Dental distributors who buy our hand instruments are asking for a reusable syringe for 1.8 ml local anaesthetic cartridges. It must let the dentist aspirate, that is, check for blood before injecting.

1. **Volume and cost.** 10,000 a year. Works cost at most €20 each, tooling at most €25,000 in all.
2. **Cartridge.** ISO 11499 glass: up to 9.0 mm across, 63 to 65 mm long, bore 6.85 mm, metal cap 7.5 mm across. The rubber stopper takes up to 30 N to start and 2 to 20 N to keep moving. It must be driven the full 49 mm.
3. **Needle.** ISO 7885, double-ended. Hub thread M6 x 0.75, socket at least 5 mm deep, tube up to 0.65 mm, rear point 9 to 14 mm long.
4. **Aspiration.** The injecting hand draws the stopper back 1 to 2 mm, with any cartridge in item 2. At least half the cartridge's length is visible, with some light from behind.
5. **Changing cartridges.** No tools, and at most 30 N of hand force.
6. **Hands.** Left or right, with gloved fingers up to 18 mm and thumbs up to 21 mm broad. At the start of an injection, thumb and fingers are at most 75 mm apart.
7. **Strength.** No permanent set from a 60 N push against a blocked needle, or a 40 N pull.
8. **Storage.** Fits a cassette bay of 145 x 65 x 35 mm. Mass at most 60 g.
9. **Cleaning.** Alkaline washer, then steam at 134 °C, several times a day for years.
10. **Service.** Anything that blunts in use can be replaced with bench tools.

Our works makes small metal instruments. It has presses, grinding, welding and brazing, heat treatment, bar lathes, polishing, milling, strip forming and plastic moulding. Regular suppliers cover castings, forgings, springs, coatings, rubber, tube, strip and bar.

The designer's answer:

## What the cartridge and the hand ask for

The 6.85 mm bore has an area of 36.9 mm², so 1.8 ml needs 1800 / 36.9 = 49 mm of stroke. A 60 N push makes 60 / 36.9 = 1.6 MPa in the glass. The cartridge keeps the liquid in, so the syringe needs no seals. It is a frame that holds the glass and a plunger that works both ways.

There are three load cases:
- **Injecting:** 60 N on the thumb, returned as 30 N on each finger.
- **Aspirating:** up to 20 N on a moving stopper, 30 N on one that sticks.
- **Drawing back:** 40 N on the thumb piece.

## Getting the glass in and holding it

| Question | Chosen | Alternative | Why it loses |
|---|---|---|---|
| Loading | From the side | From the rear | The plunger must come off or swing clear of a 65 mm cartridge |
| Length tolerance | Spring-loaded sleeve | Fixed 65 mm gap | A 63 mm cartridge slides 2 mm, the whole aspirating stroke |
| Pulling the stopper | Barbed harpoon | Suction cup | At 0.1 MPa over 36.9 mm² it pulls 3.7 N, against 20 N needed |
| Spring housing | Ahead of the finger wings | Behind them | Thumb and fingers start 79.5 mm apart, over the 75 mm limit |
| Wings | Separate plate | One piece with the grip | Turned from 55 mm bar instead of 15 mm, nearly all of it swarf |
| Metal | Stainless throughout | Anodised aluminium | Alkaline washing attacks the anodising |

The spring acts on the sleeve only. A spring that returned the plunger would leave the syringe over 180 mm long, too long for the cassette. With the plunger pushed home it is 127.5 mm.

## Where the needle sets the cartridge seat

The nose is 4 mm long, so a hub with a 5 mm socket seats on the flange behind it and its socket floor lies 1 mm ahead of the nose. The brief doesn't say where the 9 mm rear point is measured from. The socket floor is the worse case, and puts the point 8 mm behind the nose's tip. I place the seat at 6 mm, so the point goes 2 mm past it.

The adapter's 8 mm recess centres the 7.5 mm cap. Its mouth widens to 8.6 mm so that the cartridge can tip in, cap first.

## A sleeve that clamps and gets out of the way

From seat to sleeve the gap is 62.5 mm at rest and 68 mm drawn back. Pulling the ring brings the harpoon's collar onto the floor of a cup in the sleeve, and the sleeve then follows for 5.5 mm. The 7.5 mm cup hides the harpoon with 0.2 mm to spare.

The spring has 0.9 mm wire, a 6.6 mm mean diameter and 8 active coils. Its rate is 70,000 x 0.9⁴ / (8 x 6.6³ x 8) = 2.5 N/mm. From 25 mm free, it gives:
- 21 N on a 63 mm cartridge
- 26 N on a 65 mm cartridge
- 33 N fully drawn back

The clamp has to beat the 20 N of a moving stopper, or the glass follows the harpoon and the aspiration reads falsely clear. Drawn back, that costs 33 N, which is over the limit. To stay within 30 N with the same 21 N clamp, the spring would need 10.7 active coils. With its ends it would then be 11.5 mm solid in an 11.7 mm space.

Before release, the sleeve needs a catch, still to be worked out and tested, that holds it on any cartridge against a 40 N pull until a finger releases it. The spring then only has to seat the glass, and must be shortened to 22 mm free, which takes (22 - 11.7) x 2.5 = 26 N to draw back.

## A thin barrel with one side missing

The bore is 9.5 mm and the outside 11 mm. A 2 mm wall would add about 16 g and break the 60 g limit. The loading opening runs to 0.5 mm from the axis and is 9.4 mm wide for 9.0 mm glass. A 20 x 7.5 mm window opposite lets in light.

Beside the window only 6.5 mm² remains, with its centre 1.6 mm off the load line. The 60 N push and the spring's 26 N add up to 86 N of tension. The stress is 86 / 6.5 + 86 x 1.6 x 2.1 / 8.9 = 46 MPa, far below the yield of 304 at about 210 MPa.

The rear thread is M12, larger than the tube. Cut within 11 mm it would leave about 0.45 mm of wall, and no end face to seat the grip and stop the sleeve.

## Wings and ring that find the hand

The plate is captive on the cap's 11 mm land with 0.2 mm of end play, and the rod turns freely, so either hand suits. Each wing offers 20 mm beside the grip. The ring's smallest opening is 23.75 mm.

A finger load acts 17 mm out, and the plate bears on the cap's rim at 7 mm. Across the hole that gives 30 x 10 / 2.24 = 134 MPa.

A 40 N pull on the ring's crown gives 0.318 x 40 x 13.25 / 1.14 = 148 MPa. The push lands on the flat foot, straight over the hub.

## Materials and processes at 10,000 a year

This volume pays for simple strip tools. Threaded pieces stay lathe work, which needs no dies.

| Piece | Material | Process | What it asks of the shape |
|---|---|---|---|
| Barrel | 304 | Tube turned, reamed, threaded, milled | Openings end in cutter radii |
| Needle adapter, grip, cap | 303 | Turned from bar, knurled | Run-outs for the threads |
| Guide sleeve | 303 | Turned, bored from both ends | Sliding faces cut in one chucking |
| Wing plate | 304 | Blanked, pierced, pressed | One thickness, 3.2 mm web round the hole |
| Rod | 304 | Ground bar, threaded at both ends | One sliding diameter |
| Harpoon | 420, 50 HRC | Turned, hardened, facets ground | Facets clear of the collar |
| Ring hub | 304 | Turned, tapped blind | Peg and flange for the braze |
| Thumb ring | 304 | Strip pierced, wrapped, seam welded | Seam opposite the hole |
| Spring | Stainless 301 spring wire | Coiled, ends closed | Stays clear of solid |

The spring is bought, coiled to drawing. The rest is made here from bar, tube and strip.

## Putting it together

1. Silver-braze the hub into the ring.
2. Screw the harpoon into the rod.
3. Lay the wing plate on the grip and screw in the cap.
4. Put spring and sleeve in from the grip's front.
5. Pass the rod through from the front and screw on the ring's hub.
6. Screw on the barrel, which preloads the spring, then the adapter.

## Check against the brief

The verdicts are for the syringe as modelled, without the catch and with the 25 mm spring.

| Need | Verdict |
|---|---|
| 1 Cost | Not costed: to be worked out before release against €20 each and €25,000 of tooling. Served by lathe work without dies, strip wings and ring, and small bar |
| 2 Stroke | Met: at least 54 mm from the end of the glass, for 49 |
| 3 Needle | To be tested: M6 x 0.75 and the 1.0 mm hole fit, but with a 5 mm socket the shortest point has only 2 mm past the seat to pierce the cap's seal. A deeper socket takes its extra depth off that. The needles' makers must say where the point is measured from; if it is the socket floor and tests show that the point doesn't pierce the seal, the seat must move forward into the flange |
| 4 Aspiration | To be tested for a moving stopper: 21 N against 20 leaves little for the spring's tolerance. Missed for one that needs more than 21 to 26 N to start |
| 4 View | Met: about 82% of the length, for 50%, with a 20 mm window opposite |
| 5 Changing | Missed: 33 N against 30. Tipping in and out, and freeing the barbs from a used stopper, are to be tested |
| 6 Hands | Met: 20 mm per finger, for 18; 23.75 mm for the thumb, for 21; 65.5 mm apart, of 75 allowed |
| 7 Strength | Met by calculation: the hand's loads give 148 MPa at worst, in 304 that yields at about 210 MPa |
| 8 Cassette | Met: 127.5 x 55 x 27.5 mm in 145 x 65 x 35 mm |
| 8 Mass | About 50 g estimated, to be weighed |
| 9 Cleaning | To be tested. No plating, plastic or rubber |
| 10 Service | Met: the harpoon unscrews, with rod and collar held in split clamps |

Two weak spots I don't accept, because a falsely clear aspiration can send the anaesthetic into a blood vessel:
- **Sticking stopper.** Until it breaks free, the glass moves back with it. Expressing a drop first gets it moving. A 30 N clamp would need 42 N to draw back.
- **Barbs.** They bear on 2.2 mm² of rubber, which a 20 N pull loads to 20 / 2.2 = 9 MPa. If they tear out, the stopper stays where it is. Their hold is to be tested, and the harpoon needs wider barbs if they slip.

Weak spots I accept:
- **Ring crown.** A 60 N pull there brings the annealed seam to about its yield.
- **Empty syringe.** The harpoon stops 2.7 mm short of the seat, but can meet the rear point of a fitted needle.
- **Rod and harpoon.** They have no spanner flats, so changing a harpoon needs split clamps.
- **Bearings.** Rod and wings run steel on steel, without bushes.

design.py (build123d, millimetres) builds the pieces and their assembly, and ends with product, the parts list, where each made piece names the folder of its shop programs. Its other words: bodies: what moves as one, the first standing still; joins: how the copies of a body hold; joints: a tree, each at 0 in the pose drawn; holds_by: the pair that keeps a setting, or hand, or load; stops: copies that meet at the end of a range; followers: pushed along until they touch; springs: their two ends; order: each copy with the way it comes from, and how far; show: about six seconds of the product at work; stands: false if it is held, hung or bolted down; yearly: how many are made in a year; spec: the ratings, loads, sizes and flows of such a product.

FILE: design.py
"""Aspirating dental cartridge syringe, 1.8 ml, side loading. Its axis is z, with the nose at z = 0."""
from math import radians, tan

from build123d import *


EDGE = 0.2  # edge break
PITCH, LEAD, SINK = 0.5, 0.35, 0.1  # of the frame's threads; lead-in chamfer; countersink beyond an inside thread
RELIEF_W, RELIEF_DEPTH = 1, 0.4  # run-out of a thread before its shoulder
KNURL_DEPTH, KNURL_W = 0.2, 0.4  # grooves of the straight knurls
DRILL_ANGLE = 118

# Needle adapter
NOSE_D, NOSE_PITCH, NOSE_L = 6, 0.75, 4  # M6 x 0.75 for the hub of an ISO 7885 dental needle
NECK_D, NECK_L = 5, 1.2
FLANGE_L, FLANGE_TEETH = 2, 36
PLUG_D, PLUG_L = 10, 3.5  # M10 x 0.5 into the barrel
RECESS_D = 8  # through the plug; seats the cap of an ISO 11499 cartridge 6 behind the nose, in reach of a 9 long rear point
FUNNEL_D, FUNNEL_L = 8.6, 2.5  # lets the cartridge tip in and out, cap first
NEEDLE_D, NEEDLE_SINK_D = 1, 2  # passes and leads in the rear point of a needle of up to 0.65

# Barrel
BARREL_D, BORE_D, BARREL_L = 11, 9.5, 77.5  # takes an ISO 11499 cartridge, 9.0 across and 63 to 65 long
OPENING_FROM, OPENING_TO, OPENING_R, OPENING_SILL = 6.5, 70, 5, 0.5
WINDOW_FROM, WINDOW_TO, WINDOW_W = 12, 32, 7.5
TAIL_D, TAIL_L = 12, 4  # M12 x 0.5 into the grip; its 4.5 turns bear more than the tube's wall
PILOT_D, PILOT_L = 11.3, 1  # its end seats in the grip outside, and stops the sleeve's lip inside

# Grip and cap
GRIP_D, WAIST_D, GRIP_L, RIM_L, GRIP_TEETH = 15, 13, 14, 1.8, 60
CAP_D, CAP_L, CAP_TEETH = 14, 2, 56
CHAMBER_D, CHAMBER_TO = 10.5, 10.5  # the grip's bore, in which the sleeve's lip travels
SPIGOT_D, SPIGOT_L = PLUG_D, 5.4  # M10 x 0.5 into the grip, tightened to 1 Nm
LAND_D, LAND_L = 11, 1.7  # locks on the grip's end and leaves the wings free to swivel, so that they can't undo the cap
GUIDE_D, GUIDE_L = 4, 2  # the rod's reamed guides in cap and sleeve
POCKET_D = 8  # the spring's pockets in cap and sleeve

# Wing plate
WING_T, WING_SPAN, WING_EDGE_R = 1.5, 55, 0.6
WING_ROOT_W, WING_TIP_W, WING_TIP_R, WING_BOSS_R, WING_NECK_R = 10, 12, 5.7, 8.8, 12
WING_FLAT, WING_RISE, WING_BEND_R, WING_UP, WING_DOWN = 10.5, 4.5, 12, 15, 18
WING_HOLE_D = LAND_D + 0.2

# Guide sleeve and spring
SLEEVE_D, SLEEVE_L = BORE_D - 0.1, 15
LIP_D, LIP_L = 10.2, 0.8  # caught between the barrel's end and the cap's spigot
CUP_D, CUP_L = 6, 7.5  # takes the collar and the whole harpoon while a cartridge goes in
SPRING_D, SPRING_WIRE, SPRING_COILS, SPRING_FREE = 7.5, 0.9, 8, 25  # 2.5 N/mm: 21 to 26 N on a cartridge, 33 N drawn back

# Plunger
ROD_D, ROD_L = GUIDE_D - 0.1, 81.5  # centreless-ground bar
STUD_D, STUD_PITCH, STUD_L = 3, 0.35, 3.5  # M3 x 0.35 into the blind hub, which locks on the rod's shoulder at 0.4 Nm
SHANK_D, SHANK_PITCH, SHANK_L = 2.5, 0.45, 4  # M2.5 into the rod, locked on the collar at 0.3 Nm; a blunt harpoon is changed
STUD_RELIEF_D, SHANK_RELIEF_D = 2.5, 1.9
COLLAR_D, COLLAR_L = 5.2, 1.3
STEM_D, STEM_L, BARB_D, POINT_L, POINT_ANGLE = 1.4, 3, 3, 3, 56
BEVEL = 40  # of each facet; leaves 2.2 mm2 behind the barbs to draw the stopper
HUB_D, HUB_L, FOOT_D, FOOT_L, MOUTH_D, MOUTH_L = 5.8, 4.5, 7, 0.3, 4.5, 0.3
RING_D, RING_W, RING_T, RING_DROP, RING_HEEL_R, RING_EDGE_R = 27.5, 7, 1, 12, 3, 0.3
RING_HOLE_D = 4.2  # for the hub's peg, opposite the band's welded seam
PEG_D = RING_HOLE_D - 0.1  # leaves a gap for the silver braze

# Places along the axis
BARREL_Z = NOSE_L + FLANGE_L
PLUG_END = BARREL_Z + PLUG_L
GRIP_Z = BARREL_Z + BARREL_L - TAIL_L
WING_Z = GRIP_Z + GRIP_L
CAP_Z = WING_Z + LAND_L
SLEEVE_Z = BARREL_Z + BARREL_L - SLEEVE_L
SPRING_Z = SLEEVE_Z + CUP_L + GUIDE_L
COLLAR_Z, RING_TURN = 36, -28
ROD_Z = COLLAR_Z + COLLAR_L
HUB_Z = ROD_Z + ROD_L - MOUTH_L

# Lengths and depths that follow
PLUG_THREAD_L = PLUG_L + 2 * PITCH
TAIL_THREAD_L = TAIL_L - PILOT_L
SOCKET_THREAD_L, SOCKET_L = SHANK_L + 2 * SHANK_PITCH, SHANK_L + 5 * SHANK_PITCH
HUB_THREAD_TO = MOUTH_L + STUD_L + 1.5 * STUD_PITCH
HUB_FLOOR = HUB_THREAD_TO + 1.5 * STUD_PITCH
SPRING_L = CAP_Z + CAP_L - GUIDE_L - SPRING_Z
SLEEVE_TRAVEL = CAP_Z - SPIGOT_L - (SLEEVE_Z + SLEEVE_L + LIP_L)
PUSH = HUB_Z - (CAP_Z + CAP_L)
PULL = SLEEVE_Z + CUP_L - ROD_Z + SLEEVE_TRAVEL

UP = (Align.CENTER, Align.CENTER, Align.MIN)


def turned(*corners):
    """A body of revolution about z through corners (diameter, z)."""
    with BuildPart() as body:
        with BuildSketch(Plane.XZ):
            Polygon(*[(d / 2, z) for d, z in corners], align=None)
        revolve(axis=Axis.Z)
    return body.part


def point(d):
    """The length of a drill's point."""
    return d / 2 / tan(radians(DRILL_ANGLE / 2))


def rims(body, *places):
    """The round edges of a body at places (diameter, z)."""
    return [e for e in body.edges().filter_by(GeomType.CIRCLE) for d, z in places if abs(2 * e.radius - d) + abs(e.arc_center.Z - z) < 1e-4]


def knurl(d, teeth, z, length):
    """The grooves of a straight knurl on diameter d, from z upward."""
    with BuildPart() as grooves:
        with BuildSketch(Plane.XY.offset(z)):
            with PolarLocations(d / 2, teeth):
                Polygon((-KNURL_DEPTH, 0), (KNURL_DEPTH, -KNURL_W), (KNURL_DEPTH, KNURL_W), align=None)
        extrude(amount=length)
    return grooves.part


def make_adapter():
    relief_d = PLUG_D - 2 * RELIEF_DEPTH
    with BuildPart() as adapter:
        add(turned((0, 0), (NECK_D, 0), (NOSE_D, (NOSE_D - NECK_D) / 2), (NOSE_D, NOSE_L - NECK_L), (NECK_D, NOSE_L - NECK_L),
                   (NECK_D, NOSE_L), (BARREL_D, NOSE_L), (BARREL_D, BARREL_Z), (relief_d, BARREL_Z), (relief_d, BARREL_Z + RELIEF_W),
                   (PLUG_D, BARREL_Z + RELIEF_W), (PLUG_D, PLUG_END), (0, PLUG_END)))
        with Locations(Plane.XY.reverse()):
            CounterSinkHole(NEEDLE_D / 2, NEEDLE_SINK_D / 2, counter_sink_angle=90)
        add(turned((0, BARREL_Z), (RECESS_D, BARREL_Z), (RECESS_D, PLUG_END - FUNNEL_L), (FUNNEL_D, PLUG_END), (0, PLUG_END)), mode=Mode.SUBTRACT)
        chamfer(rims(adapter, (PLUG_D, PLUG_END)), LEAD)
        add(knurl(BARREL_D, FLANGE_TEETH, NOSE_L, FLANGE_L), mode=Mode.SUBTRACT)
    return adapter.part


def make_barrel():
    tail, crest = BARREL_L - TAIL_L, BARREL_L - PILOT_L
    with BuildPart() as barrel:
        add(turned((0, 0), (BARREL_D, 0), (BARREL_D, tail), (TAIL_D, tail + (TAIL_D - BARREL_D) / 2), (TAIL_D, crest - (TAIL_D - PILOT_D) / 2),
                   (PILOT_D, crest), (PILOT_D, BARREL_L), (0, BARREL_L)))
        Hole(BORE_D / 2)
        Cylinder(PLUG_D / 2, PLUG_THREAD_L, align=UP, mode=Mode.SUBTRACT)
        chamfer(rims(barrel, (PLUG_D, 0)), SINK)
        with BuildSketch(Plane.YZ):  # loading opening
            with Locations((-OPENING_SILL - OPENING_R, (OPENING_FROM + OPENING_TO) / 2)):
                SlotOverall(OPENING_TO - OPENING_FROM, 2 * OPENING_R, rotation=90)
        extrude(amount=BARREL_D, both=True, mode=Mode.SUBTRACT)
        with BuildSketch(Plane.XZ):  # window
            with Locations((0, (WINDOW_FROM + WINDOW_TO) / 2)):
                SlotOverall(WINDOW_TO - WINDOW_FROM, WINDOW_W, rotation=90)
        extrude(amount=-BARREL_D, mode=Mode.SUBTRACT)
    return barrel.part


def make_grip():
    r = GRIP_D / 2
    with BuildPart() as grip:
        with BuildSketch(Plane.XZ):
            with BuildLine():
                Polyline((r, RIM_L), (r, 0), (0, 0), (0, GRIP_L), (r, GRIP_L), (r, GRIP_L - RIM_L))
                ThreePointArc((r, GRIP_L - RIM_L), (WAIST_D / 2, GRIP_L / 2), (r, RIM_L))
            make_face()
        revolve(axis=Axis.Z)
        Cylinder(TAIL_D / 2, TAIL_THREAD_L, align=UP, mode=Mode.SUBTRACT)
        Cylinder((TAIL_D - PITCH) / 2, TAIL_L, align=UP, mode=Mode.SUBTRACT)
        Cylinder(CHAMBER_D / 2, CHAMBER_TO, align=UP, mode=Mode.SUBTRACT)
        Hole(SPIGOT_D / 2)
        chamfer(rims(grip, (GRIP_D, 0), (GRIP_D, GRIP_L), (TAIL_D, 0)), EDGE)
        chamfer(rims(grip, (SPIGOT_D, GRIP_L)), SINK)
        add(knurl(GRIP_D, GRIP_TEETH, 0, GRIP_L), mode=Mode.SUBTRACT)
    return grip.part


def make_cap():
    relief_d, relief = SPIGOT_D - 2 * RELIEF_DEPTH, -LAND_L - RELIEF_W
    with BuildPart() as cap:
        add(turned((0, -SPIGOT_L), (SPIGOT_D, -SPIGOT_L), (SPIGOT_D, relief), (relief_d, relief), (relief_d, -LAND_L), (LAND_D, -LAND_L),
                   (LAND_D, 0), (CAP_D, 0), (CAP_D, CAP_L), (0, CAP_L)))
        with Locations(Plane.XY.offset(-SPIGOT_L).reverse()):
            CounterBoreHole(GUIDE_D / 2, POCKET_D / 2, SPIGOT_L + CAP_L - GUIDE_L)
        chamfer(rims(cap, (SPIGOT_D, -SPIGOT_L)), LEAD)
        chamfer(rims(cap, (CAP_D, CAP_L), (GUIDE_D, CAP_L), (POCKET_D, -SPIGOT_L)), EDGE)
        add(knurl(CAP_D, CAP_TEETH, 0, CAP_L), mode=Mode.SUBTRACT)
    return cap.part


def wing_plan():
    """The wing plate's outline, seen along the axis."""
    with BuildSketch() as plan:
        Polygon((0, WING_ROOT_W / 2), (0, -WING_ROOT_W / 2), (WING_SPAN / 2, -WING_TIP_W / 2), (WING_SPAN / 2, WING_TIP_W / 2), align=None)
        fillet(plan.vertices().group_by(Axis.X)[-1], WING_TIP_R)
        mirror(about=Plane.YZ)
        Circle(WING_BOSS_R)
        fillet([v for v in plan.vertices() if 0 < abs(v.X) < WING_BOSS_R], WING_NECK_R)
    return plan.sketch


def wing_sweep():
    """The wing plate's section, run on past its tips: flat, up toward the ring, and down again round the fingers."""
    with BuildSketch(Plane.XZ) as section:
        with BuildLine():
            flat = Line((0, WING_T / 2), (WING_FLAT, WING_T / 2))
            up = JernArc(flat @ 1, flat % 1, WING_BEND_R, WING_UP)
            rise = PolarLine(up @ 1, WING_RISE, WING_UP)
            down = JernArc(rise @ 1, rise % 1, WING_BEND_R, -WING_DOWN)
            PolarLine(down @ 1, WING_FLAT, WING_UP - WING_DOWN)
        trace(line_width=WING_T)
        mirror(about=Plane.YZ)
    return section.sketch


def make_wings():
    with BuildPart() as wings:
        extrude(wing_sweep(), amount=2 * WING_BOSS_R, both=True)
        extrude(wing_plan(), amount=WING_BOSS_R, both=True, mode=Mode.INTERSECT)
        rim = wings.faces().filter_by(lambda f: abs(f.normal_at().Z) < 0.1)
        fillet([e for e in rim.edges() if abs((e % 0.5).Z) < 0.9], WING_EDGE_R)
        Hole(WING_HOLE_D / 2)
    return wings.part


def make_sleeve():
    end = SLEEVE_L + LIP_L
    with BuildPart() as sleeve:
        add(turned((0, 0), (SLEEVE_D, 0), (SLEEVE_D, SLEEVE_L), (LIP_D, SLEEVE_L), (LIP_D, end), (0, end)))
        Cylinder(CUP_D / 2, CUP_L, align=UP, mode=Mode.SUBTRACT)
        with Locations((0, 0, end)):
            CounterBoreHole(GUIDE_D / 2, POCKET_D / 2, end - CUP_L - GUIDE_L)
        chamfer(rims(sleeve, (SLEEVE_D, 0), (CUP_D, 0)), LEAD)
        chamfer(rims(sleeve, (POCKET_D, end)), EDGE)
    return sleeve.part


def make_spring():
    with BuildPart() as spring:
        Cylinder(SPRING_D / 2, SPRING_L, align=UP)
        Hole(SPRING_D / 2 - SPRING_WIRE)
    return spring.part


def make_rod():
    relief, end, tap_drill = ROD_L + RELIEF_W, ROD_L + STUD_L, SHANK_D - SHANK_PITCH
    with BuildPart() as rod:
        add(turned((0, 0), (ROD_D, 0), (ROD_D, ROD_L), (STUD_RELIEF_D, ROD_L), (STUD_RELIEF_D, relief), (STUD_D, relief), (STUD_D, end), (0, end)))
        add(turned((0, 0), (SHANK_D, 0), (SHANK_D, SOCKET_THREAD_L), (tap_drill, SOCKET_THREAD_L), (tap_drill, SOCKET_L),
                   (0, SOCKET_L + point(tap_drill))), mode=Mode.SUBTRACT)
        chamfer(rims(rod, (STUD_D, end)), (STUD_D - STUD_RELIEF_D) / 2)
        chamfer(rims(rod, (SHANK_D, 0)), SINK)
    return rod.part


def make_harpoon():
    tip, relief, end = -STEM_L - POINT_L, COLLAR_L + RELIEF_W, COLLAR_L + SHANK_L
    with BuildPart() as harpoon:
        add(turned((0, tip - EDGE), (BARB_D, tip - EDGE), (BARB_D, -STEM_L), (0, -STEM_L)))
        for side in (1, -1):  # four ground facets meet in two cutting edges and the point
            for face in (1, -1):
                inward = Vector(-side, 0, 0).rotate(Axis.Y, side * POINT_ANGLE / 2)
                split(bisect_by=Plane((0, 0, tip), z_dir=inward * tan(radians(BEVEL)) - Vector(0, face, 0)))
        add(turned((0, -STEM_L), (STEM_D, -STEM_L), (STEM_D, 0), (COLLAR_D, 0), (COLLAR_D, COLLAR_L), (SHANK_RELIEF_D, COLLAR_L),
                   (SHANK_RELIEF_D, relief), (SHANK_D, relief), (SHANK_D, end), (0, end)))
        chamfer(rims(harpoon, (SHANK_D, end)), LEAD)
        fillet(rims(harpoon, (COLLAR_D, 0), (COLLAR_D, COLLAR_L)), EDGE)
    return harpoon.part


def make_hub():
    flare = (FOOT_D - HUB_D) / 2
    with BuildPart() as hub:
        add(turned((0, 0), (HUB_D, 0), (HUB_D, HUB_L - FOOT_L - flare), (FOOT_D, HUB_L - FOOT_L), (FOOT_D, HUB_L), (PEG_D, HUB_L),
                   (PEG_D, HUB_L + RING_T), (0, HUB_L + RING_T)))
        with Locations(Plane.XY.reverse()):
            CounterBoreHole(STUD_D / 2, MOUTH_D / 2, MOUTH_L, depth=HUB_THREAD_TO)
        Cylinder((STUD_D - STUD_PITCH) / 2, HUB_FLOOR, align=UP, mode=Mode.SUBTRACT)
        chamfer(rims(hub, (HUB_D, 0)), EDGE)
    return hub.part


def make_ring():
    with BuildPart() as ring:
        with BuildSketch(Plane.XZ) as band:
            with Locations((0, RING_DROP)):
                Circle(RING_D / 2)
            split(bisect_by=Plane.ZX)
            fillet(band.vertices().group_by(Axis.Y)[0], RING_HEEL_R)
            offset(amount=-RING_T, mode=Mode.SUBTRACT)
        extrude(amount=RING_W / 2, both=True)
        fillet(ring.faces().filter_by(Axis.Y).edges(), RING_EDGE_R)
        Cylinder(RING_HOLE_D / 2, RING_T, align=UP, mode=Mode.SUBTRACT)
    return ring.part


if __name__ == "__main__":
    assembly = Compound(children=[
        Location((0, 0, BARREL_Z)) * make_barrel(),  # Barrel-1
        Location((0, 0, 0)) * make_adapter(),  # Needle adapter-1
        Location((0, 0, GRIP_Z)) * make_grip(),  # Grip-1
        Location((0, 0, WING_Z)) * make_wings(),  # Wing plate-1
        Location((0, 0, CAP_Z)) * make_cap(),  # Cap-1
        Location((0, 0, SLEEVE_Z)) * make_sleeve(),  # Guide sleeve-1
        Location((0, 0, SPRING_Z)) * make_spring(),  # Spring-1
        Location((0, 0, ROD_Z)) * make_rod(),  # Rod-1
        Location((0, 0, COLLAR_Z)) * make_harpoon(),  # Harpoon-1
        Location((0, 0, HUB_Z)) * make_hub(),  # Ring hub-1
        Location((0, 0, HUB_Z + HUB_L), (0, 0, RING_TURN)) * make_ring(),  # Thumb ring-1
    ])


def piece(folder, material, *threads):
    """A polished piece and its threads (male, diameter, pitch, from z, to z)."""
    return {"folder": folder, "material": material, "finish": "polished stainless steel",
            "threads": [{"male": male, "d": d, "pitch": pitch, "from": [0, 0, a], "to": [0, 0, b]} for male, d, pitch, a, b in threads]}


FRONT, REAR = [0, 0, -1], [0, 0, 1]
product = {
    "name": "Aspirating dental cartridge syringe",
    "yearly": 10000,
    "pieces": {
        "Barrel": piece("barrel", "stainless steel 304", (False, PLUG_D, PITCH, 0, PLUG_THREAD_L),
                        (True, TAIL_D, PITCH, BARREL_L - TAIL_L, BARREL_L - PILOT_L)),
        "Needle adapter": piece("adapter", "stainless steel 303", (True, NOSE_D, NOSE_PITCH, 0, NOSE_L - NECK_L),
                                (True, PLUG_D, PITCH, BARREL_Z + RELIEF_W, PLUG_END)),
        "Grip": piece("grip", "stainless steel 303", (False, TAIL_D, PITCH, 0, TAIL_THREAD_L),
                      (False, SPIGOT_D, PITCH, CHAMBER_TO, GRIP_L)),
        "Wing plate": piece("wings", "stainless steel 304"),
        "Cap": piece("cap", "stainless steel 303", (True, SPIGOT_D, PITCH, -SPIGOT_L, -LAND_L - RELIEF_W)),
        "Guide sleeve": piece("sleeve", "stainless steel 303"),
        "Spring": {"folder": "spring", "material": "stainless spring steel 301", "finish": "stainless steel"},
        "Rod": piece("rod", "stainless steel 304", (False, SHANK_D, SHANK_PITCH, 0, SOCKET_THREAD_L),
                     (True, STUD_D, STUD_PITCH, ROD_L + RELIEF_W, ROD_L + STUD_L)),
        "Harpoon": piece("harpoon", "stainless steel 420", (True, SHANK_D, SHANK_PITCH, COLLAR_L + RELIEF_W, COLLAR_L + SHANK_L)),
        "Ring hub": piece("hub", "stainless steel 304", (False, STUD_D, STUD_PITCH, MOUTH_L, HUB_THREAD_TO)),
        "Thumb ring": piece("ring", "stainless steel 304"),
    },
    "bodies": {"frame": ["Barrel-1", "Needle adapter-1", "Grip-1", "Cap-1"],
               "wings": ["Wing plate-1"],
               "plunger": ["Rod-1", "Harpoon-1", "Ring hub-1", "Thumb ring-1"],
               "sleeve": ["Guide sleeve-1"]},
    "joins": [["Ring hub-1", "Thumb ring-1", "solder"]],  # a cadmium-free silver braze by torch, not soft solder
    "joints": [{"name": "plunger", "type": "turn-slide", "on": "frame", "moves": "plunger", "at": [0, 0, CAP_Z], "axis": REAR,
                "range": [-PUSH, PULL], "holds_by": "hand"},  # the thumb holds it; let go and empty, it slides down to its stop
               {"name": "sleeve", "type": "slide", "on": "frame", "moves": "sleeve", "at": [0, 0, SLEEVE_Z], "axis": REAR,
                "range": [0, SLEEVE_TRAVEL]},  # it is also free to turn
               {"name": "wings", "type": "hinge", "on": "frame", "moves": "wings", "at": [0, 0, WING_Z], "axis": REAR}],
    "followers": [{"joint": "sleeve", "between": ["Guide sleeve-1", "Harpoon-1"], "toward": -1}],
    "stops": [{"joint": "plunger.slide", "at": -PUSH, "between": ["Ring hub-1", "Cap-1"]},
              {"joint": "plunger.slide", "at": PULL, "between": ["Harpoon-1", "Guide sleeve-1"]},  # with the sleeve on the cap
              {"joint": "sleeve", "at": SLEEVE_TRAVEL, "between": ["Guide sleeve-1", "Cap-1"]},
              {"joint": "sleeve", "at": 0, "between": ["Guide sleeve-1", "Barrel-1"]}],
    "springs": [{"copy": "Spring-1", "from": ["sleeve", [0, 0, SPRING_Z]], "to": ["frame", [0, 0, SPRING_Z + SPRING_L]]}],
    "order": [  # threaded pieces are screwed home along their way in
        {"group": "ring", "steps": [{"put": ["Thumb ring-1"]}, {"put": ["Ring hub-1"], "from": FRONT, "travel": 10}]},
        {"group": "rod", "steps": [{"put": ["Rod-1"]}, {"put": ["Harpoon-1"], "from": FRONT, "travel": 10}]},
        {"put": ["Grip-1"]},
        {"put": ["Wing plate-1"], "from": REAR, "travel": 10},
        {"put": ["Cap-1"], "from": REAR, "travel": 10},
        {"put": ["Spring-1"], "from": FRONT, "travel": 20},
        {"put": ["Guide sleeve-1"], "from": FRONT, "travel": 20},
        {"put": ["@rod"], "from": FRONT, "travel": 55},
        {"put": ["@ring"], "from": REAR, "travel": 10},
        {"put": ["Barrel-1"], "from": FRONT, "travel": 60},
        {"put": ["Needle adapter-1"], "from": FRONT, "travel": 10},
    ],

    "show": [{"move": {"plunger.slide": PULL, "plunger.turn": -RING_TURN / 2, "wings": RING_TURN / 2}, "seconds": 1.3},  # draw back to load
             {"move": {"plunger.slide": PULL - 2 * SLEEVE_TRAVEL}, "seconds": 0.6},  # clamp, and set the harpoon
             {"move": {"plunger.slide": PULL - 2 * SLEEVE_TRAVEL + 2}, "seconds": 0.5},  # aspirate
             {"move": {"plunger.slide": -PUSH}, "seconds": 2.8},  # inject
             {"move": {"plunger.slide": 0, "plunger.turn": 0, "wings": 0}, "seconds": 0.8}],
    "stands": False,

    "spec": {"size": [WING_SPAN, None, 149], "grams": 50, "mates": [["Needle adapter-1", "M6x0.75"]], "celsius": [5, 180],
             "work": [{"drive": "plunger.slide", "by": "finger", "out": "plunger.slide", "travel": 49, "newtons": 30}],
             # The needle's way through the adapter; the liquid stays in cartridge and needle and wets no piece
             "flows": [{"of": "anaesthetic", "in": [0, 0, BARREL_Z - 0.5], "out": [0, 0, 1], "bore": 0.65}],
             "loads": [{"joint": "plunger.slide", "newtons": 60},
                       *[{"on": "Wing plate-1", "newtons": 30, "way": REAR, "at": [x, 0, WING_Z + 1]} for x in (-17, 17)],
                       {"on": "Harpoon-1", "newtons": 30, "way": FRONT},
                       {"on": "Thumb ring-1", "newtons": 40, "way": REAR}]},
}
